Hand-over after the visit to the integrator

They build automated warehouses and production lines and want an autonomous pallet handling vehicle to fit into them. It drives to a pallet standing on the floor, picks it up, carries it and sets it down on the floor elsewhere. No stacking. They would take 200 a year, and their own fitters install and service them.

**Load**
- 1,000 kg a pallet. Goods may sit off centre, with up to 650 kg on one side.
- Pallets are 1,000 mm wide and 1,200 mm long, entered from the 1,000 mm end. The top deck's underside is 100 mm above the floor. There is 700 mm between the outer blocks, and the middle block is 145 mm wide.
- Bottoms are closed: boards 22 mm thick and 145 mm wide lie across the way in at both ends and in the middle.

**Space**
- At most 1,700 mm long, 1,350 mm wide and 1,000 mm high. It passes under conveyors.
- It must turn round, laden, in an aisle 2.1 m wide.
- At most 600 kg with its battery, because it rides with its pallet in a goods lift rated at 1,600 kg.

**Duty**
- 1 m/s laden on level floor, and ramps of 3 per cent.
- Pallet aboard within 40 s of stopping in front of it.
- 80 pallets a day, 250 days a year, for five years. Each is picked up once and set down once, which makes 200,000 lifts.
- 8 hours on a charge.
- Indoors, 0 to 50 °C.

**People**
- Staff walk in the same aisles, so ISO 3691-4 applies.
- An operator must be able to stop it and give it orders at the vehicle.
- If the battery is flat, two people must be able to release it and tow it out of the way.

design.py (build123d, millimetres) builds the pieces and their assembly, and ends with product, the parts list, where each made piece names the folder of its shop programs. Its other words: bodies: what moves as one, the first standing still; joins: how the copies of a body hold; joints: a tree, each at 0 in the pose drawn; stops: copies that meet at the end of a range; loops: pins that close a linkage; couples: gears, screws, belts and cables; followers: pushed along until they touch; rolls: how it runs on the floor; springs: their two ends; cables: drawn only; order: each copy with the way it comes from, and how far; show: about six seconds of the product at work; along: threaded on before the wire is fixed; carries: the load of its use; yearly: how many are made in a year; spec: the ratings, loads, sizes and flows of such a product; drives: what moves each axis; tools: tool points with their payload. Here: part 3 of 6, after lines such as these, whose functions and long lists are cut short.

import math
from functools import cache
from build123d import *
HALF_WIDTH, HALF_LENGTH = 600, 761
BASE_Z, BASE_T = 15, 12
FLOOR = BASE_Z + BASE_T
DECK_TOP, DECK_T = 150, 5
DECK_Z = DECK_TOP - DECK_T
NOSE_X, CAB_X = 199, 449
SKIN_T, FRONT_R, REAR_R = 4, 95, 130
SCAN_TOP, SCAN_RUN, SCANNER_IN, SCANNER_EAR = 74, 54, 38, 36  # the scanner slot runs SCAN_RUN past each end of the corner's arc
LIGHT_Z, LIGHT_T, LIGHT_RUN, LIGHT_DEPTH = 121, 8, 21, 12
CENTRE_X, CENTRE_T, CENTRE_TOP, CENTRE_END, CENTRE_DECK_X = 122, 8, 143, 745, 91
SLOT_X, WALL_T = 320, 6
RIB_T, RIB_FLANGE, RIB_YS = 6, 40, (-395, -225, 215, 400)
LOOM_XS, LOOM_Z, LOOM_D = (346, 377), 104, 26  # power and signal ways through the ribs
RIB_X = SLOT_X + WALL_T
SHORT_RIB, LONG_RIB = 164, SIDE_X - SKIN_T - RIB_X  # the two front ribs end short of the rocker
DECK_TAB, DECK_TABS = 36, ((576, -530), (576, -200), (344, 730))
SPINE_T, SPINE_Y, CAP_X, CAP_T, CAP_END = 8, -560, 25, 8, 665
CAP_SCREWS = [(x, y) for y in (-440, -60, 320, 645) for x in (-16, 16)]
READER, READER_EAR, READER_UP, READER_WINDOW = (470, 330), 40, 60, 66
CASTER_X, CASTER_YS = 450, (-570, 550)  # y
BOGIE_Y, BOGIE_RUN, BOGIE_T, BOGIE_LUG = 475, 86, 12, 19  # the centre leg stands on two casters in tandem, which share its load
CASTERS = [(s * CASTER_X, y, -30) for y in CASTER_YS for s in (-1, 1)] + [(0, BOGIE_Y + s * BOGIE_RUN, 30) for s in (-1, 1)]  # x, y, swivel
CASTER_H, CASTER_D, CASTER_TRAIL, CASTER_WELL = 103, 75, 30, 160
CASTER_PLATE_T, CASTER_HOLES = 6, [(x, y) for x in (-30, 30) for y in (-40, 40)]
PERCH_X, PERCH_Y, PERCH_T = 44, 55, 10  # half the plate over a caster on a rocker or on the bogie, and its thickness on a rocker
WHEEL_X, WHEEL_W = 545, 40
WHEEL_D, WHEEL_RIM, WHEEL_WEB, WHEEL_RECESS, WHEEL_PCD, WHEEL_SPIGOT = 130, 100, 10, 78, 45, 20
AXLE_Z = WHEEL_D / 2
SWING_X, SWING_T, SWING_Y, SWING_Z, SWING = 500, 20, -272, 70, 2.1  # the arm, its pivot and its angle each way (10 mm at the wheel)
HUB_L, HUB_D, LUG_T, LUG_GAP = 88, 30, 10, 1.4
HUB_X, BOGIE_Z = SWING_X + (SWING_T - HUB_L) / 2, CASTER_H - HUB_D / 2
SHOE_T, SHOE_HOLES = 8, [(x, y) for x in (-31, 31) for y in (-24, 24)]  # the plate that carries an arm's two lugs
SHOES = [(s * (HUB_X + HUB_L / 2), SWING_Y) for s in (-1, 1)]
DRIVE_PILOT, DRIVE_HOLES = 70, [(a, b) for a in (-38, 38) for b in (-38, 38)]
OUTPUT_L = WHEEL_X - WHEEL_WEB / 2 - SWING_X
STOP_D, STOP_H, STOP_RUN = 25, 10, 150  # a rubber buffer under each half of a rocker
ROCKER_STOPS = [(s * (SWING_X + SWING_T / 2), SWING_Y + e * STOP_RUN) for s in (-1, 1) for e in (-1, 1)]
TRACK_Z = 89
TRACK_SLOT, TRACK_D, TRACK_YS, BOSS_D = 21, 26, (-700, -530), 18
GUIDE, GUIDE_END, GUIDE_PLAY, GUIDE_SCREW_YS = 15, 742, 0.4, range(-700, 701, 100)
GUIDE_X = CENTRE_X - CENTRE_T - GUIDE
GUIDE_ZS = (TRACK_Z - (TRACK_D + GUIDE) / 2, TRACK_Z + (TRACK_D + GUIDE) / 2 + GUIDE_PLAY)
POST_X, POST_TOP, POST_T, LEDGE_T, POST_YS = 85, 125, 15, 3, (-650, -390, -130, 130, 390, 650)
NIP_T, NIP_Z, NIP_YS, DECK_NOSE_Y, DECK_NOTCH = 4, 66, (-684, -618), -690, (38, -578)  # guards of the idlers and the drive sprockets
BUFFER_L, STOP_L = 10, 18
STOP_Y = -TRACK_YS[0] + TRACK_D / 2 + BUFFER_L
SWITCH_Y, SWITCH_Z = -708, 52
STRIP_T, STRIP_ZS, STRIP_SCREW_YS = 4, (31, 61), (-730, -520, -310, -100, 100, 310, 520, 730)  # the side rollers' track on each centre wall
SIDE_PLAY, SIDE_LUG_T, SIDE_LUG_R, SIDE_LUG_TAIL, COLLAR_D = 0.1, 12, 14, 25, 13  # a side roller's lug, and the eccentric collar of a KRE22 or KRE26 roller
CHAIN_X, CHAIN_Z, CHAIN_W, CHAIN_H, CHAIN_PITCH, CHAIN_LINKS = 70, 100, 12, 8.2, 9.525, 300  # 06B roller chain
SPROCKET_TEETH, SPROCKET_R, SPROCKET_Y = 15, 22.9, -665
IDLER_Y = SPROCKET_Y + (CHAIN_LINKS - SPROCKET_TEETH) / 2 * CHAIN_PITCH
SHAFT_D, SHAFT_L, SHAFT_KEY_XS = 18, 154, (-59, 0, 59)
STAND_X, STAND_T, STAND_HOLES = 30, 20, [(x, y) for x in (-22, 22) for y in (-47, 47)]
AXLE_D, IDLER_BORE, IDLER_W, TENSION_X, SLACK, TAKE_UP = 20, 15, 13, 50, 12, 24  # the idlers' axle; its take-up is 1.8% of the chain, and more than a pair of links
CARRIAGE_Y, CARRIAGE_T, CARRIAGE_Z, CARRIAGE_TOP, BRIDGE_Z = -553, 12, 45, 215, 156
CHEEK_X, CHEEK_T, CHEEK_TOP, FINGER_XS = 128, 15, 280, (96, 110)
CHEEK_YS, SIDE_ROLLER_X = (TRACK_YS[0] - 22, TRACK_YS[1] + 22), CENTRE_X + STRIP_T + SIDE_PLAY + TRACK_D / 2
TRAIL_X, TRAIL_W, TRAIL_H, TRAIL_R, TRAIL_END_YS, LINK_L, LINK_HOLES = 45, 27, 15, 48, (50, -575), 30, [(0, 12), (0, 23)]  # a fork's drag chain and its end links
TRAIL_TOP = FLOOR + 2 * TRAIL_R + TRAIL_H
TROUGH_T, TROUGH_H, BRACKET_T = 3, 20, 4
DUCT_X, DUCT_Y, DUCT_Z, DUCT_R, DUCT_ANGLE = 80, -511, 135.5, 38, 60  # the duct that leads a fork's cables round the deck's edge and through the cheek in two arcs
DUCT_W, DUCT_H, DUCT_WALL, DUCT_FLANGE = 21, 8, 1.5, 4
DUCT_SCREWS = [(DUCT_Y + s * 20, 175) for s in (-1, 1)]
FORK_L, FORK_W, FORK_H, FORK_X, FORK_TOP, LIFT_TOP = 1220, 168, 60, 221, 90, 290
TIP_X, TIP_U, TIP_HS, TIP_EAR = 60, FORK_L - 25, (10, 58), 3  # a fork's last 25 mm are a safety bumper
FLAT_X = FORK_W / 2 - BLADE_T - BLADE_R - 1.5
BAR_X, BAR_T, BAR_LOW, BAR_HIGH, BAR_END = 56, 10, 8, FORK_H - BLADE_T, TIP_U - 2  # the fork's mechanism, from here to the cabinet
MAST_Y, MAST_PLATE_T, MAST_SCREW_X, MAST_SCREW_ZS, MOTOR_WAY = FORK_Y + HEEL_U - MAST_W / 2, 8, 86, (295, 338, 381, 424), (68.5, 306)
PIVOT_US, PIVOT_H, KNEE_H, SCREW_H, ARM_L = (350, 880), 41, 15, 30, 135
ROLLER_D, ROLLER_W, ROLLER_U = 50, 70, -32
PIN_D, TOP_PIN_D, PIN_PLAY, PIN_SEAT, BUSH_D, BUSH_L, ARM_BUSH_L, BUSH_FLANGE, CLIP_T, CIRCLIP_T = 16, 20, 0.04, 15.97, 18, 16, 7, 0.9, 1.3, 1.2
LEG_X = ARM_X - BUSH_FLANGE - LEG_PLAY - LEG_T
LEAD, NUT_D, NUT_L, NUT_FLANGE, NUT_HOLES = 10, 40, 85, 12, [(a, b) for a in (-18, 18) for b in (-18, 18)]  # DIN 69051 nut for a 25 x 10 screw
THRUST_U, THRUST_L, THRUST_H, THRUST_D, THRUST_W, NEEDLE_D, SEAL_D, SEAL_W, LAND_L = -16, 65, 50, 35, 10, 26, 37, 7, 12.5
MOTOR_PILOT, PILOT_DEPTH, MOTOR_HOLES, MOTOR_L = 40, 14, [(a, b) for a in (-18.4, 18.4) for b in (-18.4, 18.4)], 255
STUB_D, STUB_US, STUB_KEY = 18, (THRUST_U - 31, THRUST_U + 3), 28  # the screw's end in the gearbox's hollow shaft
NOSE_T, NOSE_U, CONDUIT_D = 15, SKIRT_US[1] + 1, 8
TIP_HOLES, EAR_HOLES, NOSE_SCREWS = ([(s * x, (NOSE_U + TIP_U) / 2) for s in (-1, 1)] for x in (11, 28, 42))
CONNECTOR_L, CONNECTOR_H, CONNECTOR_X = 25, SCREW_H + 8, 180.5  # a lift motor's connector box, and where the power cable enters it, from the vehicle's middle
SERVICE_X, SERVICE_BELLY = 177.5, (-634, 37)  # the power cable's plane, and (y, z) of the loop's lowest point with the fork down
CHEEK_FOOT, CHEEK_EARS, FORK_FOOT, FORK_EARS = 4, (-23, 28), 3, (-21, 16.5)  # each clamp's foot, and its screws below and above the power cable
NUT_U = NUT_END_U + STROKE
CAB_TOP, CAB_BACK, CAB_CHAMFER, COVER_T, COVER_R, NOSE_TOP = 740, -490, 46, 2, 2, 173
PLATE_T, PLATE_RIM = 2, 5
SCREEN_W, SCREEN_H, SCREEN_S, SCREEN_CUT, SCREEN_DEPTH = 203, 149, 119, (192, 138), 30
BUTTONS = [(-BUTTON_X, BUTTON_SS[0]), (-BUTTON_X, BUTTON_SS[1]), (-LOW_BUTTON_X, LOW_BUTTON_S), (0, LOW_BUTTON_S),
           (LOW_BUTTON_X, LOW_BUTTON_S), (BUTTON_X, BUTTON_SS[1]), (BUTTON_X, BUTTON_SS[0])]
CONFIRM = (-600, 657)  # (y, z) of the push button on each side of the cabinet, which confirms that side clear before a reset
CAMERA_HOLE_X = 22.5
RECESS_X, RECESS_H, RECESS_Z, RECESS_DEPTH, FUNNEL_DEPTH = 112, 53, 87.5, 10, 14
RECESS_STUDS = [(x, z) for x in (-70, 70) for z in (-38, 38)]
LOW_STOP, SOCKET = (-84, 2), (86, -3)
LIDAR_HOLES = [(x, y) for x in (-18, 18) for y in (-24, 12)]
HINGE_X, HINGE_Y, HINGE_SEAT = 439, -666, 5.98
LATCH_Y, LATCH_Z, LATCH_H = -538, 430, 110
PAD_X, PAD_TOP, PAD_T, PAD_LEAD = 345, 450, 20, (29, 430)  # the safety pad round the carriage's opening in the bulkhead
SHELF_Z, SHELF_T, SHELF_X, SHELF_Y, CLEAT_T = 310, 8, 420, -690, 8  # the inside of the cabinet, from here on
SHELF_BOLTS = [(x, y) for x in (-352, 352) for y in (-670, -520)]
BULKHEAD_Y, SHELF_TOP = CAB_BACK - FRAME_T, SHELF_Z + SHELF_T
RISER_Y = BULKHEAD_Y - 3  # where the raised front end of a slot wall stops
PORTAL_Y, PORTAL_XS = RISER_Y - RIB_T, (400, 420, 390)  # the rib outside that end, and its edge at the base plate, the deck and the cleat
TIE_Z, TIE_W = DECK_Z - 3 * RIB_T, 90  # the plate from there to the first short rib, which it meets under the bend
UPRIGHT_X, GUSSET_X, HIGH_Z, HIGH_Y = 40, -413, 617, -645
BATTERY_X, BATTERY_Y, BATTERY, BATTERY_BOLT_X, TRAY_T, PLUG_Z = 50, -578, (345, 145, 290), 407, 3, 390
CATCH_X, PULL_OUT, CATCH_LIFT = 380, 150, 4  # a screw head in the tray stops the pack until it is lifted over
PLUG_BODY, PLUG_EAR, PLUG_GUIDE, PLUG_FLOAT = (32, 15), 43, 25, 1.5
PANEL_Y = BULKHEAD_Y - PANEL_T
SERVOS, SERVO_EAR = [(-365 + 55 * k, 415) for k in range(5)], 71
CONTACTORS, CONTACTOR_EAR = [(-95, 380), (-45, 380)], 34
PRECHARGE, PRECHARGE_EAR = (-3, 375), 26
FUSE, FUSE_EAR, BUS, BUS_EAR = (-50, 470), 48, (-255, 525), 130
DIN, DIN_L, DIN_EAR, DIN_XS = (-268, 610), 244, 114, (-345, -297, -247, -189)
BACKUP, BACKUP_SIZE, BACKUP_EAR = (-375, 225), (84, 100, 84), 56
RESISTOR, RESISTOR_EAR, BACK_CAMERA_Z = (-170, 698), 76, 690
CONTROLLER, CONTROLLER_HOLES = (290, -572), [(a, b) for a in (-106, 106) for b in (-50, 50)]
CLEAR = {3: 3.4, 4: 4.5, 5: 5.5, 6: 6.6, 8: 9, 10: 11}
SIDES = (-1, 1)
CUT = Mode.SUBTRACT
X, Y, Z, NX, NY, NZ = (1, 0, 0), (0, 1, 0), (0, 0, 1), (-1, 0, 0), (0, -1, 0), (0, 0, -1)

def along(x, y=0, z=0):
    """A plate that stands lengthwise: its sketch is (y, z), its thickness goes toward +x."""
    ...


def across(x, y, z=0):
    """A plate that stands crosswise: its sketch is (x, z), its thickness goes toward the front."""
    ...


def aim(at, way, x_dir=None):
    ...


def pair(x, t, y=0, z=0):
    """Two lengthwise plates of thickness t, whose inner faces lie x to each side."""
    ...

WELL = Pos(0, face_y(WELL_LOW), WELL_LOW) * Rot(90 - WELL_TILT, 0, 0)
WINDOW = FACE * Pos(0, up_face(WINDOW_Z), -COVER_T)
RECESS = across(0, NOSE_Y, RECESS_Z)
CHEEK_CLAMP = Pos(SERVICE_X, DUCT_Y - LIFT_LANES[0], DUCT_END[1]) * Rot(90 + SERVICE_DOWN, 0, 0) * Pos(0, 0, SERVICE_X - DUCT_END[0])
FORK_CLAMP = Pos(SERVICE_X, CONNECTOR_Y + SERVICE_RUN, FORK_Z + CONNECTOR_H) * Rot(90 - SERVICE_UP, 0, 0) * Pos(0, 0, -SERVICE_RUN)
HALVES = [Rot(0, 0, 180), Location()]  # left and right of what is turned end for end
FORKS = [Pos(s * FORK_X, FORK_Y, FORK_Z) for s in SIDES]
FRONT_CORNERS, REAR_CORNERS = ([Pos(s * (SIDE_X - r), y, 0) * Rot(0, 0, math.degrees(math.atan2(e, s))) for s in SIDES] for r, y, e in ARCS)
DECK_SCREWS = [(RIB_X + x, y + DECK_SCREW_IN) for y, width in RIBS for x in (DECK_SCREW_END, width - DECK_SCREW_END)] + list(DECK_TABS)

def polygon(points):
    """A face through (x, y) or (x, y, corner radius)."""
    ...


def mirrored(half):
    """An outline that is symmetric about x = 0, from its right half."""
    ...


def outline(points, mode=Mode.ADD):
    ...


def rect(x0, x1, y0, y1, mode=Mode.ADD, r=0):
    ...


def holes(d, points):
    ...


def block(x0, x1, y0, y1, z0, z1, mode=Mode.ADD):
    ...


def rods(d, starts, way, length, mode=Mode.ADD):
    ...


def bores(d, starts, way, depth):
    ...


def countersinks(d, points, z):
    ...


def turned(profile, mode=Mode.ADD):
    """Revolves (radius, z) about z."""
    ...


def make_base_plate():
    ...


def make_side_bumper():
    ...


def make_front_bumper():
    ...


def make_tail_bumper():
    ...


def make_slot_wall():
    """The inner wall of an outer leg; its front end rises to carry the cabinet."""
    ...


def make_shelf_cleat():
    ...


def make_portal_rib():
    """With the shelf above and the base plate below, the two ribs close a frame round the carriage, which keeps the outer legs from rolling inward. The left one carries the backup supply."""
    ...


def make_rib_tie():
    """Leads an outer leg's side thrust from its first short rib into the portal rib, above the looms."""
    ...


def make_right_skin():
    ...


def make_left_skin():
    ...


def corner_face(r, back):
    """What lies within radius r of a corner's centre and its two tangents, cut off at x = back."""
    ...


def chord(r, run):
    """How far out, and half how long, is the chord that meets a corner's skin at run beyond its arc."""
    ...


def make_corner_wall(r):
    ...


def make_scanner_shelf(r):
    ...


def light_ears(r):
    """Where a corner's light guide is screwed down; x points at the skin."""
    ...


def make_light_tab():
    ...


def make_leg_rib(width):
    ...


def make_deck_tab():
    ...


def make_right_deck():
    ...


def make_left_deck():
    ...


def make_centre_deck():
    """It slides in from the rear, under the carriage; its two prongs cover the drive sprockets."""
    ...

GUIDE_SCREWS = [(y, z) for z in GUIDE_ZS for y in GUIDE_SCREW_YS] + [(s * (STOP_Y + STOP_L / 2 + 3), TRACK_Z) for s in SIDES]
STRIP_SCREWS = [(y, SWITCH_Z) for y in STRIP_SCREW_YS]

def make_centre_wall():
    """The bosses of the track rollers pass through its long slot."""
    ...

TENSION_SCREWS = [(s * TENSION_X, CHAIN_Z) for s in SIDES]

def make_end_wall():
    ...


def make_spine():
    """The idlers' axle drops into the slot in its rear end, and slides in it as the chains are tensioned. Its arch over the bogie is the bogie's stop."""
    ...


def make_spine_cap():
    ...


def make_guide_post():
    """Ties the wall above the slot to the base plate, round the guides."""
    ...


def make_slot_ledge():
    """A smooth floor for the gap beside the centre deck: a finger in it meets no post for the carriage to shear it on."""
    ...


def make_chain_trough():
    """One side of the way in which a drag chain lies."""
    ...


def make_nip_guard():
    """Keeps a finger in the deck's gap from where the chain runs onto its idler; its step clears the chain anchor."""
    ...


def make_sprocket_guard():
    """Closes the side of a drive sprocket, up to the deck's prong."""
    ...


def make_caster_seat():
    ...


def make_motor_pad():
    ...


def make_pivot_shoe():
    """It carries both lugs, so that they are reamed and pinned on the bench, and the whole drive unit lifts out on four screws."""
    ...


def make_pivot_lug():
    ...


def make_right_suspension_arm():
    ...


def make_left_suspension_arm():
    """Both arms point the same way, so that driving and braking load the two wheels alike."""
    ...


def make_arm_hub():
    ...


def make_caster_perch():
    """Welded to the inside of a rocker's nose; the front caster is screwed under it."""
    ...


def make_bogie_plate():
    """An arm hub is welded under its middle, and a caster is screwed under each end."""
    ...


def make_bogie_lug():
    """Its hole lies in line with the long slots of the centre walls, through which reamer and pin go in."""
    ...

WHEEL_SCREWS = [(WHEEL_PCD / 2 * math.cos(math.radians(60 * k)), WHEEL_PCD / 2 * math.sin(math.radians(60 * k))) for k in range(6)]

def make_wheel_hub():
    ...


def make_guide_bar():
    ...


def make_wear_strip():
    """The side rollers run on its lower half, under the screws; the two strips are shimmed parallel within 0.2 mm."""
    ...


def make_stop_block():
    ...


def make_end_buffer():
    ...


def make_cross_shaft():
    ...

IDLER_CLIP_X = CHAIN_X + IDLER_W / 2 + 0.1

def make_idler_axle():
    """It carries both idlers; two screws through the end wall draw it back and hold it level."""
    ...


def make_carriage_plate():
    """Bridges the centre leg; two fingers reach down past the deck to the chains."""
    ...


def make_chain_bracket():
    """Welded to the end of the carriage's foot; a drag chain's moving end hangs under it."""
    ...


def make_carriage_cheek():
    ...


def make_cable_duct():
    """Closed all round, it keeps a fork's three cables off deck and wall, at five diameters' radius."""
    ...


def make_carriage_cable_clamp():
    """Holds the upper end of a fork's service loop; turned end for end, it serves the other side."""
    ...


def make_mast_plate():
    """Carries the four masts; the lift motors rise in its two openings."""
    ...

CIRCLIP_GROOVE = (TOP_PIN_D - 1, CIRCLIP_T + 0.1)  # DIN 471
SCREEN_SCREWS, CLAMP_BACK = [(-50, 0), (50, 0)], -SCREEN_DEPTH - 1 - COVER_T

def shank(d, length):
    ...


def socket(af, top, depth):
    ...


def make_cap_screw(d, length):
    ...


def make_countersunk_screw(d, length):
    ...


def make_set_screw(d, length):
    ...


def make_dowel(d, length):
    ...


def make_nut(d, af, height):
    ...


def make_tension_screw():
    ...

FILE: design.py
@cache
def make_rocker_buffer():
    with BuildPart() as part:
        turned(shank(6, 10) + [(3, 0), (STOP_D / 2, 0), (STOP_D / 2, STOP_H), (0, STOP_H)])
    return part.part


@cache
def make_cable_bush(hole, wall):
    """Its flange lies on z = 0, and its barb catches behind the wall."""
    r = hole / 2 - 0.05
    with BuildPart() as part:
        turned([(r - 1.5, 1.5), (r + 1.5, 1.5), (r + 1.5, 0), (r, 0), (r, -wall), (r + 0.45, -wall), (r - 0.5, -wall - 3), (r - 1.5, -wall - 3)])
    return part.part


@cache
def make_clip():
    with BuildPart() as part:
        with BuildSketch():
            Circle(11.5)
            holes(12, [(0, 0)])
            rect(0, 12, -5.1, 5.1, CUT)
        extrude(amount=CLIP_T)
    return part.part


@cache
def make_circlip():
    with BuildPart() as part:
        with BuildSketch():
            with Locations((-0.5, 0)):
                Circle(11.6)
            rect(9, 13.5, -5, 5, r=2)
            holes(CIRCLIP_GROOVE[0], [(0, 0)])
            rect(0, 14, -1, 1, CUT)
            holes(2, [(11.5, s * 3) for s in SIDES])
        extrude(amount=CIRCLIP_T)
    return part.part


@cache
def make_bush(length):
    bore = PIN_D / 2 + 0.03
    with BuildPart() as part:
        turned([(bore, -BUSH_FLANGE), (12, -BUSH_FLANGE), (12, 0), (BUSH_D / 2, 0), (BUSH_D / 2, length), (bore, length)])
    return part.part


def keyway(bore, w, depth):
    """A bore with its DIN 6885 keyway toward +x."""
    holes(bore, [(0, 0)])
    rect(0, bore / 2 + depth, -w / 2, w / 2, CUT, r=0.5)


def key_shape(w, length, x, z, height, mode):
    extrude(along(x, 0, z) * polygon([(a * w / 2, b * length / 2, w / 2 - 0.01) for a, b in ((-1, -1), (1, -1), (1, 1), (-1, 1))]), height, dir=X, mode=mode)


@cache
def make_key(w, length):
    """DIN 6885 A, at the low end of its h9 width."""
    with BuildPart() as part:
        key_shape(w - 0.03, length - 0.03, 0, 0, w, Mode.ADD)
    return part.part


@cache
def make_post(d, length):
    """A hexagon spacer with a stud below and a tapped hole above."""
    with BuildPart() as part:
        with BuildSketch():
            RegularPolygon({3: 2.75, 4: 3.5}[d], 6, major_radius=False)
        extrude(amount=length)
        rods(d, [(0, 0, 0)], NZ, 2 * d - 1)
        bores(d, [(0, 0, length)], NZ, 7)
    return part.part


@cache
def make_shoulder_screw():
    with BuildPart() as part:
        turned(shank(5, 8) + [(2.5, 0), (4, 0), (4, 2.6), (7.5, 3), (7.5, 5), (6.5, 6), (0, 6)])
        socket(4, 6, 3)
    return part.part


@cache
def make_suspension_pin():
    """ISO 8735: a screw in its inboard end draws it out."""
    with BuildPart() as part:
        add(make_dowel(PIN_D, 110))
        bores(8, [(0, 0, 0)], Z, 18)
    return part.part


# ================================================================ bought mechanisms
def square(side, z0, z1, corner):
    h = side / 2
    extrude(Pos(0, 0, z0) * polygon([(a * h, b * h, corner) for a, b in ((-1, -1), (1, -1), (1, 1), (-1, 1))]), z1 - z0, dir=Z)


def servo(side, z0, z1, z2):
    """A servo from z0 to z1, with its brake and encoder to z2, and a hybrid connector on +y."""
    h, flat = side / 2, side / 4
    extrude(Pos(0, 0, z0) * polygon(mirrored([(flat, -h), (h, -flat), (h, flat), (flat, h)])), z1 - z0, dir=Z)
    rods(side - 4, [(0, 0, z1)], Z, z2 - z1)
    block(-12, 12, side / 2, side / 2 + 16, z1 - 30, z1 - 2)


@cache
def make_traction_gearmotor():
    with BuildPart() as part:
        square(92, 0, 12, 4)
        rods(DRIVE_PILOT, [(0, 0, 0)], NZ, 20)
        rods(78, [(0, 0, 12)], Z, 33)
        servo(80, 45, 140, 168)
        bores(40, [(0, 0, 0)], NZ, 20)
        bores(8, [(a, b, 0) for a, b in DRIVE_HOLES], Z, 12)
    return part.part


@cache
def make_traction_output():
    with BuildPart() as part:
        turned([(0, 0.2), (19.95, 0.2), (19.95, 20.3), (30, 20.3), (30, OUTPUT_L), (WHEEL_SPIGOT / 2 - 0.02, OUTPUT_L), (WHEEL_SPIGOT / 2 - 0.02, OUTPUT_L + 6), (0, OUTPUT_L + 6)])
        bores(6, [(x, y, OUTPUT_L) for x, y in WHEEL_SCREWS], NZ, 12)
    return part.part


@cache
def make_tyre():
    r, w = WHEEL_D / 2, WHEEL_W / 2
    with BuildPart() as part:
        turned([(WHEEL_RIM / 2, -w), (r, -w, 3), (r, w, 3), (WHEEL_RIM / 2, w)])
    return part.part


@cache
def make_caster_plate():
    with BuildPart() as part:
        with BuildSketch(Plane.XY.offset(CASTER_H)):
            RectangleRounded(84, 104, 8)
            holes(CLEAR[8], CASTER_HOLES)
        extrude(amount=-CASTER_PLATE_T)
        rods(76, [(0, 0, CASTER_H - CASTER_PLATE_T)], NZ, 11)
        bores(40, [(0, 0, CASTER_H - 17)], Z, 10)
    return part.part


@cache
def make_caster_fork():
    top, axle = CASTER_H - 17.1, CASTER_D / 2
    with BuildPart() as part:
        rods(76, [(0, 0, top)], NZ, 9)
        rods(39.9, [(0, 0, top)], Z, 10)
        extrude(along(-6) * polygon([(-25, top - 9), (CASTER_TRAIL - 8, axle - 16, 10), (CASTER_TRAIL + 20, axle - 12, 10), (36, top - 9)]), 12, dir=X)
        bores(15.1, [(-6, CASTER_TRAIL, axle)], X, 12)
    return part.part


@cache
def make_caster_wheels():
    r = CASTER_D / 2
    half = [(7.5, 6.3), (r, 6.3, 3), (r, 30, 3), (r - 9, 30), (r - 11, 27), (12, 27), (12, 30), (0, 30)]
    with BuildPart() as part:
        turned(half + [(p[0], -p[1], *p[2:]) for p in reversed(half)])
    return part.part


@cache
def make_load_roller():
    r, w, bore, end = ROLLER_D / 2, ROLLER_W / 2, PIN_D / 2 + 0.01, LEG_X - 0.2
    with BuildPart() as part:
        turned([(bore, -end), (11, -end), (11, -w), (r, -w, 2), (r, w, 2), (11, w), (11, end), (bore, end)])
    return part.part


@cache
def make_track_roller(d=TRACK_D, eccentric=False):
    r, width, collar = d / 2, 12, 0.6
    with BuildPart() as part:
        turned([(0, -width - collar), (r, -width - collar, 0.5), (r, -collar, 0.5), (8, -collar), (8, 0), (5, 0), (5, 23), (0, 23)])
        if eccentric:
            rods(COLLAR_D - 0.03, [(0, 0, 0)], Z, 10)
            socket(5, 23, 4)
        socket(5, 4 - width - collar, 4)
    return part.part


@cache
def make_reach_gearmotor():
    foot = FLOOR + STAND_T - CHAIN_Z
    with BuildPart() as part:
        block(-STAND_X, STAND_X, -56, 56, foot, foot + 8)
        extrude(along(-STAND_X) * polygon([(-40, foot + 8), (40, foot + 8), (40, 40, 12), (-40, 40, 12)]), 2 * STAND_X, dir=X)
        rods(60, [(-39, 0, 0)], X, 78)
        rods(56, [(0, 0, 40)], Z, 20)
        servo(60, 60, 172, 198)
        bores(32, [(-39, 0, 0)], X, 78)
        bores(CLEAR[6], [(x, y, foot) for x, y in STAND_HOLES], Z, 8)
    return part.part


@cache
def make_reach_output():
    with BuildPart() as part:
        with BuildSketch():
            Circle(15.95)
            keyway(SHAFT_D, 6, 2.8)
        extrude(amount=43, both=True)
    return part.part


def sprocket_rim():
    step, root, tip = 2 * math.pi / SPROCKET_TEETH, SPROCKET_R - 3.3, SPROCKET_R + 2
    teeth = [(r * math.cos(step * (k + f)), r * math.sin(step * (k + f))) for k in range(SPROCKET_TEETH) for r, f in ((root, -0.36), (tip, -0.08), (tip, 0.08), (root, 0.36))]
    extrude(Pos(0, 0, -2.6) * polygon(teeth), 5.2, dir=Z)
    Cylinder(SPROCKET_R - CHAIN_H / 2, CHAIN_W)


@cache
def make_drive_sprocket():
    with BuildPart() as part:
        sprocket_rim()
        rods(34, [(0, 0, 0)], NZ, CHAIN_X - 43)
        with BuildSketch():
            Circle(SHAFT_D / 2)
            rect(0, SHAFT_D / 2 + 2.8, -3, 3)
        extrude(amount=CHAIN_X, both=True, mode=CUT)
        bores(6, [(0, 0, -16)], NX, 17)
    return part.part


@cache
def make_idler_sprocket():
    with BuildPart() as part:
        sprocket_rim()
        Cylinder(11, IDLER_W)
        Cylinder(IDLER_BORE / 2, IDLER_W, mode=CUT)
    return part.part


@cache
def make_chain():
    run, inner = IDLER_Y - SPROCKET_Y, 2 * SPROCKET_R - CHAIN_H
    with BuildPart() as part:
        with BuildSketch():
            SlotCenterToCenter(run, inner + 2 * CHAIN_H)
            SlotCenterToCenter(run, inner, mode=CUT)
        extrude(amount=CHAIN_W / 2, both=True)
        with BuildSketch():
            SlotCenterToCenter(run, 2 * SPROCKET_R + 4.6)
        extrude(amount=2.86, both=True, mode=CUT)
    return part.part


@cache
def make_end_link():
    """A drag chain's end: the chain leaves it at y = 0."""
    w = TRAIL_W / 2
    with BuildPart() as part:
        block(-w, w, 0, LINK_L, 0, TRAIL_H)
        block(3 - w, w - 3, 0, LINK_L, 2.5, TRAIL_H, CUT)
        countersinks(3, LINK_HOLES, 2.5)
    return part.part


@cache
def make_lift_gearmotor():
    """Its connector box, on +y, takes the cables from the side of the flange."""
    with BuildPart() as part:
        square(FORK_H, 0, 85, 6)
        rods(MOTOR_PILOT - 0.03, [(0, 0, 0)], NZ, 3)
        square(FORK_H, 85, 215, 12)
        rods(FORK_H - 4, [(0, 0, 215)], Z, MOTOR_L - 215)
        block(-16, 16, 20, 52, MOTOR_L - CONNECTOR_L, MOTOR_L)
        bores(28.1, [(0, 0, -3)], Z, 40)
        bores(5, [(a, b, 0) for a, b in MOTOR_HOLES], Z, 12)
    return part.part


@cache
def make_lift_output():
    with BuildPart() as part:
        with BuildSketch(Plane.XY.offset(STUB_US[1] - 0.5)):
            Circle(14)
            keyway(STUB_D, 6, 2.8)
        extrude(amount=-39.4)
    return part.part


KEY_U, LOCK_U, SHOULDER_U = sum(STUB_US) / 2 - 1, THRUST_U + PILOT_DEPTH, THRUST_U + THRUST_L - SEAL_W

@cache
def make_ball_screw():
    """Its groove is not drawn"""
    (start, step), r, end = STUB_US, STUB_D / 2 - 0.01, NUT_U + NUT_FLANGE + 3
    with BuildPart() as part:
        turned([(0, start), (r - 0.5, start), (r, start + 0.5), (r, step), (10, step), (10, SHOULDER_U + LAND_L), (12.5, SHOULDER_U + LAND_L), (12.5, end - 1), (11.5, end), (0, end)])
        key_shape(6, STUB_KEY, STUB_D / 2 - 3.5, KEY_U, 4, CUT)
    return part.part


@cache
def make_ball_nut():
    with BuildPart() as part:
        with BuildSketch():
            Circle(31)
            Rectangle(48, 62, mode=Mode.INTERSECT)
            holes(CLEAR[6], NUT_HOLES + [(0, s * 25.5) for s in SIDES])
        extrude(amount=NUT_FLANGE)
        rods(NUT_D - 0.04, [(0, 0, 0)], NZ, NUT_L - NUT_FLANGE)
        bores(25.1, [(0, 0, NUT_FLANGE)], NZ, NUT_L)
    return part.part


@cache
def make_lock_nut():
    with BuildPart() as part:
        with BuildSketch():
            Circle(16)
            holes(20, [(0, 0)])
            with PolarLocations(16, 4):
                Rectangle(4, 4, mode=CUT)
        extrude(amount=10)
    return part.part


LATCH_SHAFT_Z = LATCH_Z - 36


@cache
def make_door_latch():
    with BuildPart() as part:
        with BuildSketch():
            RectangleRounded(30, LATCH_H, 5)
        extrude(amount=12)
        block(-10.9, 10.9, -45.9, 45.9, -14, 0)
        with BuildSketch(Plane.XY.offset(12)):
            RectangleRounded(22, LATCH_H - 10, 3)
            with Locations((0, 10)):
                RectangleRounded(19, LATCH_H - 34, 2, mode=CUT)
            holes(16, [(0, LATCH_SHAFT_Z - LATCH_Z - 3)])
        extrude(amount=-4, mode=CUT)
        bores(10.1, [(0, LATCH_SHAFT_Z - LATCH_Z, -14)], Z, 8)
    return part.part


@cache
def make_latch_spindle():
    with BuildPart() as part:
        rods(10, [(0, 0, -19)], Z, 12.9)
        block(-3.5, 3.5, -3.5, 3.5, -21.8, -19)
        bores(5, [(0, 0, -21.8)], Z, 12)
    return part.part


@cache
def make_latch_cam():
    """It passes behind the hood with 0.4 mm of play, and catches 4 mm deep."""
    face = -COVER_T - 0.4
    with BuildPart() as part:
        block(-8, 26, -8, 8, -22, -19)
        block(-3.55, 3.55, -3.55, 3.55, -22, -19, CUT)
        block(23, 26, -8, 8, -22, face)
        block(23, 40, -8, 8, face - 3, face)
    return part.part


# ================================================================ bought electrics
def control_unit(collar, height):
    """The body of a 22 mm panel unit, whose collar stands on z = 0."""
    turned([(0, -38), (11, -38), (11, 0), (collar / 2, 0), (collar / 2, height - 1), (collar / 2 - 1, height), (0, height)])


@cache
def make_push_button():
    with BuildPart() as part:
        control_unit(28, 4)
        bores(12, [(0, 0, 4)], NZ, 1.5)
    return part.part


@cache
def make_power_button():
    with BuildPart() as part:
        control_unit(29, 10)
        turned([(11, 10), (12, 10), (12, 9), (11, 9)], CUT)
    return part.part


@cache
def make_selector():
    with BuildPart() as part:
        control_unit(29, 10)
        extrude(Pos(0, 0, 10) * Rot(0, 0, -35) * polygon([(-3, -11, 2), (3, -11, 2), (3, 12, 2), (-3, 12, 2)]), 12, dir=Z)
    return part.part


@cache
def make_stop_button():
    with BuildPart() as part:
        control_unit(30, 6)
        turned([(0, 5), (19, 5), (20, 6), (20, 28, 3), (0, 28)])
    return part.part


@cache
def make_low_stop_button():
    with BuildPart() as part:
        turned([(0, -36), (11, -36), (11, 4), (14, 4), (14, 12, 2), (0, 12)])
    return part.part


@cache
def make_service_socket():
    with BuildPart() as part:
        with BuildSketch():
            RectangleRounded(32, 34, 5)
        extrude(amount=3)
        control_unit(27, 11)
    return part.part


INLET_L = 27


@cache
def make_charging_inlet():
    """Behind its short thread is a terminal hood, which the ring nut passes; the leads enter it from above."""
    with BuildPart() as part:
        with BuildSketch():
            RectangleRounded(46, 25, 4)
        extrude(amount=8)
        rods(22, [(0, 0, 0)], NZ, 9)
        block(-8, 8, -7, 7, -INLET_L, -9)
        bores(8, [(s * 12, 0, 8) for s in SIDES], NZ, 6)
        bores(4, [(0, s * 5, 8) for s in SIDES], NZ, 6)
    return part.part


@cache
def make_sounder():
    with BuildPart() as part:
        control_unit(36, 14)
        bores(20, [(0, 0, 14)], NZ, 2)
    return part.part


DISPLAY = (154, 87)


@cache
def make_touchscreen():
    back = -SCREEN_DEPTH - PLATE_T
    with BuildPart() as part:
        with BuildSketch():
            RectangleRounded(SCREEN_W, SCREEN_H, 4)
        extrude(amount=6)
        block(1 - SCREEN_CUT[0] / 2, SCREEN_CUT[0] / 2 - 1, 1 - SCREEN_CUT[1] / 2, SCREEN_CUT[1] / 2 - 1, back, 0)
        block(-DISPLAY[0] / 2, DISPLAY[0] / 2, 1 - DISPLAY[1] / 2, 1 + DISPLAY[1] / 2, 4.5, 6, CUT)
        extrude(along(-SCREEN_W / 2) * polygon([(-57, 6), (-57, 4), (-51, 6)]), SCREEN_W, dir=X, mode=CUT)
        bores(4, [(x, y, back) for x, y in SCREEN_SCREWS], Z, 9)
    return part.part


@cache
def make_display():
    with BuildPart() as part:
        block(-DISPLAY[0] / 2, DISPLAY[0] / 2, 1 - DISPLAY[1] / 2, 1 + DISPLAY[1] / 2, 4.5, 5.5)
    return part.part


@cache
def make_depth_camera():
    with BuildPart() as part:
        with BuildSketch():
            SlotOverall(90, 25)
        extrude(amount=25)
        bores(8, [(x, 0, 25) for x in (-30, -8, 20, 33)], NZ, 0.5)
        bores(3, [(s * CAMERA_HOLE_X, 0, 0) for s in SIDES], Z, 7)
    return part.part


LIDAR_H, DOME_R = 38, 32


@cache
def make_lidar():
    with BuildPart() as part:
        with BuildSketch():
            Rectangle(78, 74)
            chamfer(vertices(), 9)
        extrude(amount=LIDAR_H)
        chamfer(part.edges().group_by(Axis.Z)[-1], 3)
        rods(10, [(0, 37, 14)], Y, 12)
        rods(5, [(0, 49, 14)], Y, 42)
        bores(3, [(x, y, 0) for x, y in LIDAR_HOLES], Z, 7)
    return part.part


@cache
def make_lidar_dome():
    with BuildPart() as part:
        with Locations((0, 0, LIDAR_H + 11)):
            Sphere(DOME_R)
        split(bisect_by=Plane.XY.offset(LIDAR_H), keep=Keep.TOP)
    return part.part


@cache
def make_corner_scanner():
    with BuildPart() as part:
        square(60, 0, 42, 8)
        block(-7, 7, -SCANNER_EAR - 6, SCANNER_EAR + 6, 0, 4)
        turned([(0, -42), (19, -42), (21, -40), (21, -36), (19, -35), (20.5, -10), (21, -9), (21, 0), (0, 0)])
        bores(CLEAR[4], [(0, s * SCANNER_EAR, 0) for s in SIDES], Z, 4)
    return part.part


@cache
def make_led_strip(r):
    half = chord(r, LIGHT_RUN)[1] - 8
    with BuildPart() as part:
        with BuildSketch():
            outline(corner_face(r - LIGHT_DEPTH, 0))
            outline(corner_face(r - LIGHT_DEPTH - 2, -1), CUT)
            rect(0, 2 * r, -half, half, Mode.INTERSECT)
        extrude(amount=LIGHT_T)
    return part.part


@cache
def make_proximity_switch():
    with BuildPart() as part:
        turned([(0, 0), (4, 0), (4, 30), (3, 30), (3, 36), (0, 36)])
    return part.part


@cache
def make_tip_sensor():
    """It hangs under z = 0 and looks along +y."""
    with BuildPart() as part:
        block(-16, 16, -10, 10, -12, 0)
        bores(8, [(0, 10, -6)], NY, 1)
        bores(CLEAR[3], [(x, 0, 0) for x, _ in TIP_HOLES], NZ, 12)
    return part.part


@cache
def make_tip_bumper():
    """Foam on a steel back, whose two ears lie under the tip plate; the tip sensor looks through its window."""
    under, (low, high) = BAR_HIGH - NOSE_T, TIP_HS
    with BuildPart() as part:
        with BuildSketch(Plane.XY.offset(low)):
            outline(mirrored([(FLAT_X, TIP_U), (TIP_X, FORK_L, 10)]))
        extrude(amount=high - low)
        with BuildSketch(Plane.YZ):
            outline([(TIP_U, low), (TIP_U, high), (FORK_L - 10, high), (FORK_L, high - 6), (FORK_L, low + 10), (FORK_L - 15, low)])
        extrude(amount=FLAT_X, both=True, mode=Mode.INTERSECT)
        for x, u in EAR_HOLES:
            block(x - 9, x + 9, u - 9, TIP_U, under - TIP_EAR, under)
            bores(CLEAR[5], [(x, u, under)], NZ, TIP_EAR)
        bores(14, [(0, TIP_U, under - 6)], Y, FORK_L - TIP_U)
    return part.part


@cache
def make_bulkhead_pad():
    """Covers all of the bulkhead that the mast plate closes on, and both sides of the opening."""
    with BuildPart() as part:
        with BuildSketch():
            outline(mirrored([(SLOT_X, SHELF_Z, 5), (SLOT_X, DECK_TOP + 3), (PAD_X, DECK_TOP + 3), (PAD_X, PAD_TOP, 10)]))
        extrude(amount=PAD_T)
    return part.part


@cache
def make_antenna():
    with BuildPart() as part:
        turned([(0, -10), (6, -10), (6, 0), (17, 0), (17, 18, 10), (0, 18)])
    return part.part


def eared(w, h, depth, ear, upright):
    """A case w x h on z = 0, with a lug for an M4 screw at each end."""
    block(-w / 2, w / 2, -h / 2, h / 2, 0, depth)
    a, b = (min(w / 2, 12), ear + 6) if upright else (ear + 6, min(h / 2, 12))
    block(-a, a, -b, b, 0, 3)
    bores(CLEAR[4], [(0, s * ear, 0) if upright else (s * ear, 0, 0) for s in SIDES], Z, 3)


@cache
def make_code_reader():
    with BuildPart() as part:
        eared(52, 52, 45, READER_EAR, False)
        rods(34, [(0, 0, 0)], NZ, 6)
    return part.part


@cache
def make_servo_drive():
    with BuildPart() as part:
        eared(42, 130, 90, SERVO_EAR, True)
        for z in range(10, 80, 10):
            block(13, 21, -65, 65, z, z + 5, CUT)
        for y, h in ((-45, 16), (0, 10), (45, 14)):
            block(-8, 8, y - h, y + h, 90, 100)
    return part.part


@cache
def make_contactor():
    with BuildPart() as part:
        eared(44, 56, 20, CONTACTOR_EAR, True)
        rods(42, [(0, 0, 20)], Z, 35)
        rods(10, [(s * 12, 0, 55) for s in SIDES], Z, 10)
    return part.part


@cache
def make_precharge_resistor():
    with BuildPart() as part:
        eared(20, 40, 16, PRECHARGE_EAR, True)
    return part.part


@cache
def make_main_fuse():
    with BuildPart() as part:
        eared(82, 30, 30, FUSE_EAR, False)
        rods(10, [(s * 28, 0, 30) for s in SIDES], Z, 10)
    return part.part


@cache
def make_bus_block():
    with BuildPart() as part:
        eared(246, 30, 30, BUS_EAR, False)
        block(-123, 123, -1.5, 1.5, 24, 30, CUT)
    return part.part


@cache
def make_brake_resistor():
    with BuildPart() as part:
        eared(138, 60, 30, RESISTOR_EAR, False)
        for y in range(-24, 24, 10):
            block(-69, 69, y, y + 5, 25, 30, CUT)
    return part.part


@cache
def make_backup_supply():
    with BuildPart() as part:
        eared(*BACKUP_SIZE, BACKUP_EAR, True)
    return part.part


@cache
def make_din_rail():
    """EN 60715, 35 x 7.5."""
    with BuildPart() as part:
        extrude(along(-DIN_L / 2) * polygon(mirrored([(13.5, 0), (13.5, 6.5), (17.5, 6.5), (17.5, 7.5), (12.5, 7.5), (12.5, 1)])), DIN_L, dir=X)
        bores(CLEAR[4], [(s * DIN_EAR, 0, 0) for s in SIDES], Z, 1)
    return part.part


@cache
def make_rail_unit(w, depth):
    with BuildPart() as part:
        extrude(along(-w / 2) * polygon(mirrored([(17.5, 7.5), (17.5, 6.5), (17, 6.5), (17.6, 3), (45, 3), (45, depth - 20), (32, depth - 20), (32, depth)])), w, dir=X)
    return part.part


@cache
def make_controller():
    with BuildPart() as part:
        with BuildSketch():
            RectangleRounded(226, 132, 6)
            holes(CLEAR[5], CONTROLLER_HOLES)
        extrude(amount=5)
        with BuildSketch():
            RectangleRounded(196, 128, 8)
        extrude(amount=62)
        for y in range(-40, 50, 10):
            block(-90, 30, y, y + 5, 54, 62, CUT)
        for x in range(-80, 30, 20):
            block(x - 8, x + 8, -64, -60, 36, 50, CUT)
    return part.part


@cache
def make_battery():
    """The groove in its underside has a heel, which meets the tray's catch screw while the pack still stands on the tray."""
    length, w, h = BATTERY[0], BATTERY[1] / 2, BATTERY[2]
    plug, bolt, heel = PLUG_Z - SHELF_TOP - TRAY_T, BATTERY_BOLT_X - BATTERY_X, CATCH_X - BATTERY_X - PULL_OUT - 6
    with BuildPart() as part:
        extrude(along(0) * polygon([(-w, 0, 5), (w, 0, 5), (w, h, 5), (-w, h, 5)]), length, dir=X)
        block(length, bolt + 11, -20, 20, 0, 5)
        bores(CLEAR[8], [(bolt, 0, 0)], Z, 5)
        block(length, length + 24, -50, 50, h - 80, h - 66)
        block(length, length + 16, -40, 40, h - 80, h - 66, CUT)
        bores(10, [(0, s * 13, plug) for s in SIDES], X, 14)
        bores(6, [(0, 0, plug + s * 8) for s in SIDES], X, 14)
        bores(8, [(0, s * PLUG_GUIDE, plug) for s in SIDES], X, 28)
        with BuildSketch(Plane.XZ):
            outline([(0, 0), (heel - 10, 0), (heel - 30, CATCH_LIFT), (0, CATCH_LIFT)])
            rect(heel, length - 5, 0, CATCH_LIFT)
        extrude(amount=7, both=True, mode=CUT)
    return part.part


@cache
def make_battery_plug():
    """It floats on two shoulder screws; its pointed guide pins line it up before the contacts meet."""
    (w, h), face, flange = PLUG_BODY, BATTERY_X - UPRIGHT_X, 2.4
    pin = lambda d, length, tip, lead: Solid.revolve(Plane.XZ * polygon([(0, 0), (d / 2, 0), (d / 2, length - lead), (tip / 2, length), (0, length)]), 360, Axis.Z)
    with BuildPart() as part:
        block(-PLUG_EAR - 10, PLUG_EAR + 10, -h - 5, h + 5, -flange, 0)
        block(-w, w, -h, h, -16, face)
        for s in SIDES:
            add([Pos(s * 13, 0, face) * pin(9.9, 12, 7, 2.5), Pos(0, s * 8, face) * pin(5.9, 12, 3, 2.5), Pos(s * PLUG_GUIDE, 0, face) * pin(7.9, 26, 1.5, 10)])
        bores(8 + 2 * PLUG_FLOAT, [(s * PLUG_EAR, 0, 0) for s in SIDES], NZ, flange)
    return part.part


# ================================================================ places
def halves(*places):
    return [half * place for half in HALVES for place in places]


def forks(*places):
    return [fork * place for fork in FORKS for place in places]


def on(place, points, z=0, flip=False):
    """Places at points of a sketch, z above it, facing up or down."""
    return [place * Pos(p[0], p[1], z) * Rot(180 * flip, 0, 0) for p in points]


def sideways(x, s, u, h, way, x_dir=None):
    return aim((s * x, u, h), (s * way, 0, 0), x_dir)


def both(x, u, h, way, x_dir=None):
    """A place on each side, facing out (1) or in (-1)."""
    return [sideways(x, s, u, h, way, x_dir) for s in SIDES]


def legs(places):
    """What places(u) gives, for each leg of each fork."""
    return forks(*[place for u in PIVOT_US for place in places(u)])


def under_pin(x, u, h, d, length):
    """A set screw that bears on a pin from below."""
    return aim((x, u, h - (d - PIN_PLAY) / 2 - length + 0.01), NZ)


LOOM_WAYS = [(LOOM_XS[1], y) for y in RIB_YS] + [(LOOM_XS[0], y) for y in RIB_YS[:2]] + [(x, PORTAL_Y) for x in LOOM_XS]
READER_EARS = [(s * READER_EAR, 0) for s in SIDES]
ARM_FACES, WHEEL_AXLES = ([sideways(x, s, 0, AXLE_Z, 1, (0, s, 0)) for s in SIDES] for x in (SWING_X, WHEEL_X))
ROCKER_NOSES = [Pos(-CASTER_X, CASTER_YS[0], CASTER_H + PERCH_T) * Rot(0, 180, 0), Pos(CASTER_X, CASTER_YS[0], CASTER_H)]
PIVOTS = both(HUB_X, SWING_Y, SWING_Z, 1) + [along(-HUB_L / 2, BOGIE_Y, BOGIE_Z)]  # an end of the hub of each rocker and of the bogie
SIDE_ROLLERS = [(s, e, Pos(s * SIDE_ROLLER_X, y + e * SIDE_LUG_R, CARRIAGE_Z)) for s in SIDES for e, y in zip(SIDES, CHEEK_YS)]
SWIVELS = [Pos(x, y, 0) * Rot(0, 0, angle) for x, y, angle in CASTERS]
SPROCKETS = [aim((s * CHAIN_X, SPROCKET_Y, CHAIN_Z), (s, 0, 0), Z) for s in SIDES]
CARRIAGE = across(0, CARRIAGE_Y)
SCREW_AXIS = aim((0, 0, SCREW_H), Y, Z)
MAST_PLATE = across(0, MAST_Y)
END_LINKS = [Pos(s * TRAIL_X, y, z) * Rot(0, angle, 0) for y, z, angle in zip(TRAIL_END_YS, (FLOOR, TRAIL_TOP), (0, 180)) for s in SIDES]
CHEEK_CLAMPS, FORK_CLAMPS = ([Pos(-2 * SERVICE_X, 0, 0) * p * Rot(0, 180, 0), p] for p in (CHEEK_CLAMP, FORK_CLAMP))
PLUG = along(UPRIGHT_X, BATTERY_Y, PLUG_Z)
PANEL, BACKUP_PLACE = across(0, PANEL_Y), across(BACKUP[0], PORTAL_Y, BACKUP[1])
SCREEN = WELL * Pos(0, SCREEN_S, 0)
CONTROLS = on(WELL, BUTTONS, PLATE_T)
CONFIRMS = both(CAB_X, *CONFIRM, 1)
INLET = RECESS * Pos(0, 0, -RECESS_DEPTH - FUNNEL_DEPTH)
LOW_UNITS = on(RECESS, (LOW_STOP, SOCKET), -RECESS_DEPTH)
STUDS = on(RECESS, RECESS_STUDS, -COVER_T, True)
CAMERAS = [WINDOW * Pos(0, 0, -28), aim((0, CAB_BACK, BACK_CAMERA_Z), Y, X)]
CORNERS = [(corner, r) for corners, r in ((FRONT_CORNERS, FRONT_R), (REAR_CORNERS, REAR_R)) for corner in corners]
SCANNERS = [corner * Pos(r - SCANNER_IN, 0, SCAN_TOP + SKIN_T) for corner, r in CORNERS]
LIGHT_EARS = [corner * Pos(0, 0, LIGHT_Z) * ear for corner, r in CORNERS for ear in light_ears(r)]
LATCH, SPINDLE = along(CAB_X, LATCH_Y, LATCH_Z), along(CAB_X, LATCH_Y, LATCH_SHAFT_Z)
HINGE = Pos(HINGE_X, HINGE_Y, 0)
HERE = Location()

if __name__ == "__main__":
    assembly = Compound(children=[
        Pos(0, 0, BASE_Z) * make_base_plate(),  # Base plate-1
        *[p * make_side_bumper() for p in (Pos(0, 0, FLOOR) * Rot(0, 180, 0), Pos(0, 0, BASE_Z))],  # Side bumper
        Pos(0, 0, BASE_Z) * make_front_bumper(),  # Front bumper-1
        across(0, HALF_LENGTH) * make_tail_bumper(),  # Tail bumper-1
        *[p * make_slot_wall() for p in pair(SLOT_X, WALL_T)],  # Slot wall
        *[p * make_shelf_cleat() for p in (Pos(SHELF_BOLTS[0][0], 0, SHELF_Z - CLEAT_T), Pos(SHELF_BOLTS[-1][0], 0, SHELF_Z) * Rot(0, 180, 0))],  # Shelf cleat
        HERE * make_left_skin(),  # Left skin-1
        HERE * make_right_skin(),  # Right skin-1
        *[c * along(chord(FRONT_R, SCAN_RUN)[0] - SKIN_T) * make_corner_wall(FRONT_R) for c in FRONT_CORNERS],  # Front corner wall
        *[c * along(chord(REAR_R, SCAN_RUN)[0] - SKIN_T) * make_corner_wall(REAR_R) for c in REAR_CORNERS],  # Rear corner wall
        *[c * Pos(0, 0, SCAN_TOP) * make_scanner_shelf(FRONT_R) for c in FRONT_CORNERS],  # Front scanner shelf
        *[c * Pos(0, 0, SCAN_TOP) * make_scanner_shelf(REAR_R) for c in REAR_CORNERS],  # Rear scanner shelf
        *[Pos(s * (RIB_X + SHORT_RIB / 2), y, 0) * make_leg_rib(SHORT_RIB) for s in SIDES for y in RIB_YS[:2]],  # Short rib
        *[Pos(s * (RIB_X + LONG_RIB / 2), y, 0) * make_leg_rib(LONG_RIB) for s in SIDES for y in RIB_YS[2:]],  # Leg rib
        *[p * make_portal_rib() for p in (across(0, PORTAL_Y) * Rot(0, 180, 0), across(0, RISER_Y))],  # Portal rib
        *[p * make_rib_tie() for p in (Pos(0, 0, TIE_Z + RIB_T) * Rot(0, 180, 0), Pos(0, 0, TIE_Z))],  # Rib tie
        *[across(s * x, y, LOOM_Z) * make_cable_bush(LOOM_D, RIB_T) for s in SIDES for x, y in LOOM_WAYS],  # Rib cable bush
        *[Pos(s * x, y, DECK_Z - RIB_T) * make_deck_tab() for s in SIDES for x, y in DECK_TABS],  # Deck tab
        *[p * Pos(0, 0, -RIB_T) * make_light_tab() for p in LIGHT_EARS],  # Light tab
        *[p * make_centre_wall() for p in halves(along(CENTRE_X - CENTRE_T))],  # Centre wall
        across(0, CENTRE_END + WALL_T) * make_end_wall(),  # End wall-1
        along(-SPINE_T / 2) * make_spine(),  # Spine-1
        Pos(0, 0, DECK_Z - CAP_T) * make_spine_cap(),  # Spine cap-1
        *[p * make_guide_post() for p in halves(*[across(0, y + POST_T / 2) for y in POST_YS])],  # Guide post
        *[p * make_slot_ledge() for p in halves(Pos(0, 0, POST_TOP))],  # Slot ledge
        *[along(s * TRAIL_X + e * (TRAIL_W / 2 + 1 + TROUGH_T / 2) - TROUGH_T / 2) * make_chain_trough() for s in SIDES for e in SIDES],  # Chain trough
        *[p * make_nip_guard() for p in pair(POST_X - NIP_T, NIP_T)],  # Nip guard
        *[p * make_sprocket_guard() for p in pair(POST_X - NIP_T, NIP_T)],  # Sprocket guard
        *[Pos(x, y, 0) * make_caster_seat() for x, y, _ in CASTERS[2:4]],  # Caster seat
        *[p * make_bogie_lug() for p in pair(HUB_L / 2 + LUG_GAP, LUG_T, BOGIE_Y)],  # Bogie lug
        Pos(0, SPROCKET_Y, FLOOR) * make_motor_pad(),  # Motor pad-1
        Pos(0, 0, DECK_Z) * make_left_deck(),  # Left deck-1
        Pos(0, 0, DECK_Z) * make_right_deck(),  # Right deck-1
        Pos(0, 0, DECK_Z) * make_centre_deck(),  # Centre deck-1
        *[p * make_countersunk_screw(6, 12) for p in on(HERE, [(s * x, y) for s in SIDES for x, y in DECK_SCREWS] + CAP_SCREWS, DECK_TOP)],  # Deck screw
        *[Pos(x, y, 0) * make_caster_plate() for x, y, _ in CASTERS],  # Caster plate
        *[p * make_caster_fork() for p in SWIVELS],  # Caster fork
        *[p * along(0, CASTER_TRAIL, CASTER_D / 2) * make_caster_wheels() for p in SWIVELS],  # Caster wheel
        *[p * make_cap_screw(8, 14) for x, y, _ in CASTERS for p in on(Pos(x, y, 0), CASTER_HOLES, CASTER_H - CASTER_PLATE_T, True)],  # Caster screw with thread lock
        *[p * make_pivot_shoe() for p in on(HERE, SHOES, FLOOR)],  # Pivot shoe
        *[Pos(x, 0, 0) * p * make_pivot_lug() for x, y in SHOES for p in pair(HUB_L / 2 + LUG_GAP, LUG_T, y)],  # Pivot lug
        *[p * make_cap_screw(8, 20) for shoe in SHOES for p in on(Pos(*shoe), SHOE_HOLES, FLOOR + SHOE_T)],  # Shoe screw
        along(-SWING_X - SWING_T) * make_left_suspension_arm(),  # Left suspension arm-1
        along(SWING_X) * make_right_suspension_arm(),  # Right suspension arm-1
        *[p * make_caster_perch() for p in ROCKER_NOSES],  # Caster perch
        Pos(0, BOGIE_Y, CASTER_H) * make_bogie_plate(),  # Bogie plate-1
        *[p * make_arm_hub() for p in PIVOTS],  # Arm hub
        *[p * end * make_bush(BUSH_L) for p in PIVOTS for end in (HERE, Pos(0, 0, HUB_L) * Rot(180, 0, 0))],  # Suspension bush
        *[p * Pos(0, 0, (HUB_L - 110) / 2) * make_suspension_pin() for p in PIVOTS],  # Suspension pin
        *[p * make_rocker_buffer() for p in on(HERE, ROCKER_STOPS, FLOOR)],  # Rocker buffer
        *[sideways(SWING_X, s, 0, AXLE_Z, -1, (0, 0, -s)) * make_traction_gearmotor() for s in SIDES],  # Traction gearmotor
        *[p * make_traction_output() for p in ARM_FACES],  # Traction output
        *[p * make_countersunk_screw(8, 30) for face in ARM_FACES for p in on(face, DRIVE_HOLES, SWING_T)],  # Traction screw
        *[p * make_wheel_hub() for p in WHEEL_AXLES],  # Wheel hub
        *[p * make_tyre() for p in WHEEL_AXLES],  # Tyre
        *[p * make_cap_screw(6, 20) for axle in WHEEL_AXLES for p in on(axle, WHEEL_SCREWS, WHEEL_WEB / 2)],  # Wheel screw
        *[p * make_guide_bar() for p in halves(*[Pos(GUIDE_X + GUIDE / 2, 0, z) for z in GUIDE_ZS])],  # Guide bar
        *[p * make_stop_block() for p in halves(along(GUIDE_X, -STOP_Y, TRACK_Z) * Rot(0, 0, 180), along(GUIDE_X, STOP_Y, TRACK_Z))],  # Stop block
        *[p * make_end_buffer() for p in halves(*[across(GUIDE_X + GUIDE / 2, y, TRACK_Z) for y in (BUFFER_L - STOP_Y, STOP_Y)])],  # End buffer
        *[p * make_countersunk_screw(6, 20) for p in halves(*on(along(CENTRE_X), GUIDE_SCREWS))],  # Guide screw
        *[p * make_wear_strip() for p in halves(along(CENTRE_X))],  # Wear strip

        *[p * make_countersunk_screw(4, 12) for p in halves(*on(along(CENTRE_X), STRIP_SCREWS, STRIP_T))],  # Strip screw
        *[p * make_proximity_switch() for p in halves(aim((CHEEK_X - 2, SWITCH_Y, SWITCH_Z), NX))],  # Reach switch
        *[p * make_nut(8, 13, 4) for p in halves(aim((CENTRE_X - CENTRE_T, SWITCH_Y, SWITCH_Z), NX))],  # Switch nut
        Pos(0, SPROCKET_Y, CHAIN_Z) * make_reach_gearmotor(),  # Reach gearmotor-1
        aim((0, SPROCKET_Y, CHAIN_Z), X, Z) * make_reach_output(),  # Reach output-1
        *[p * make_cap_screw(6, 20) for p in on(Pos(0, SPROCKET_Y, 0), STAND_HOLES, FLOOR + STAND_T + 8)],  # Reach motor screw
        along(0, SPROCKET_Y, CHAIN_Z) * make_cross_shaft(),  # Cross shaft-1
        *[aim((x, SPROCKET_Y, CHAIN_Z + SHAFT_D / 2 - 3.5), X, Z) * make_key(6, 18) for x in SHAFT_KEY_XS],  # Shaft key
        *[p * make_drive_sprocket() for p in SPROCKETS],  # Drive sprocket
        *[p * aim((-SHAFT_D / 2 - 7.99, 0, -16), NX) * make_set_screw(6, 8) for p in SPROCKETS],  # Sprocket set screw
        along(0, IDLER_Y, CHAIN_Z) * make_idler_axle(),  # Idler axle-1
        *[along(s * CHAIN_X, IDLER_Y, CHAIN_Z) * make_idler_sprocket() for s in SIDES],  # Idler sprocket
        *[p * make_clip() for p in both(IDLER_CLIP_X + 0.1, IDLER_Y, CHAIN_Z, 1, NZ)],  # Idler clip
        *[p * make_tension_screw() for p in on(across(0, CENTRE_END + WALL_T), TENSION_SCREWS, flip=True)],  # Tension screw with thread lock
        *[p * make_nut(8, 13, 6.8) for p in on(across(0, CENTRE_END), TENSION_SCREWS)],  # Tension nut
        *[along(s * CHAIN_X, (SPROCKET_Y + IDLER_Y) / 2, CHAIN_Z) * make_chain() for s in SIDES],  # Chain
        CARRIAGE * make_carriage_plate(),  # Carriage plate-1
        *[p * make_carriage_cheek() for p in pair(CHEEK_X, CHEEK_T)],  # Carriage cheek
        *[Pos(0, DUCT_Y, 0) * half * make_cable_duct() for half in HALVES],  # Cable duct
        *[sideways(CHEEK_X - DUCT_FLANGE, s, y, z, -1) * make_cap_screw(4, 12) for s in SIDES for y, z in DUCT_SCREWS],  # Duct screw
        *[p * make_carriage_cable_clamp() for p in CHEEK_CLAMPS],  # Carriage cable clamp
        *[p * aim((CHEEK_X + CHEEK_T + CHEEK_FOOT - SERVICE_X, ear, 0), X) * make_cap_screw(4, 12) for p in CHEEK_CLAMPS for ear in CHEEK_EARS],  # Carriage clamp screw
        MAST_PLATE * make_mast_plate(),  # Mast plate-1
        *[Pos(s * TRAIL_X, TRAIL_END_YS[1], TRAIL_TOP) * make_chain_bracket() for s in SIDES],  # Chain bracket
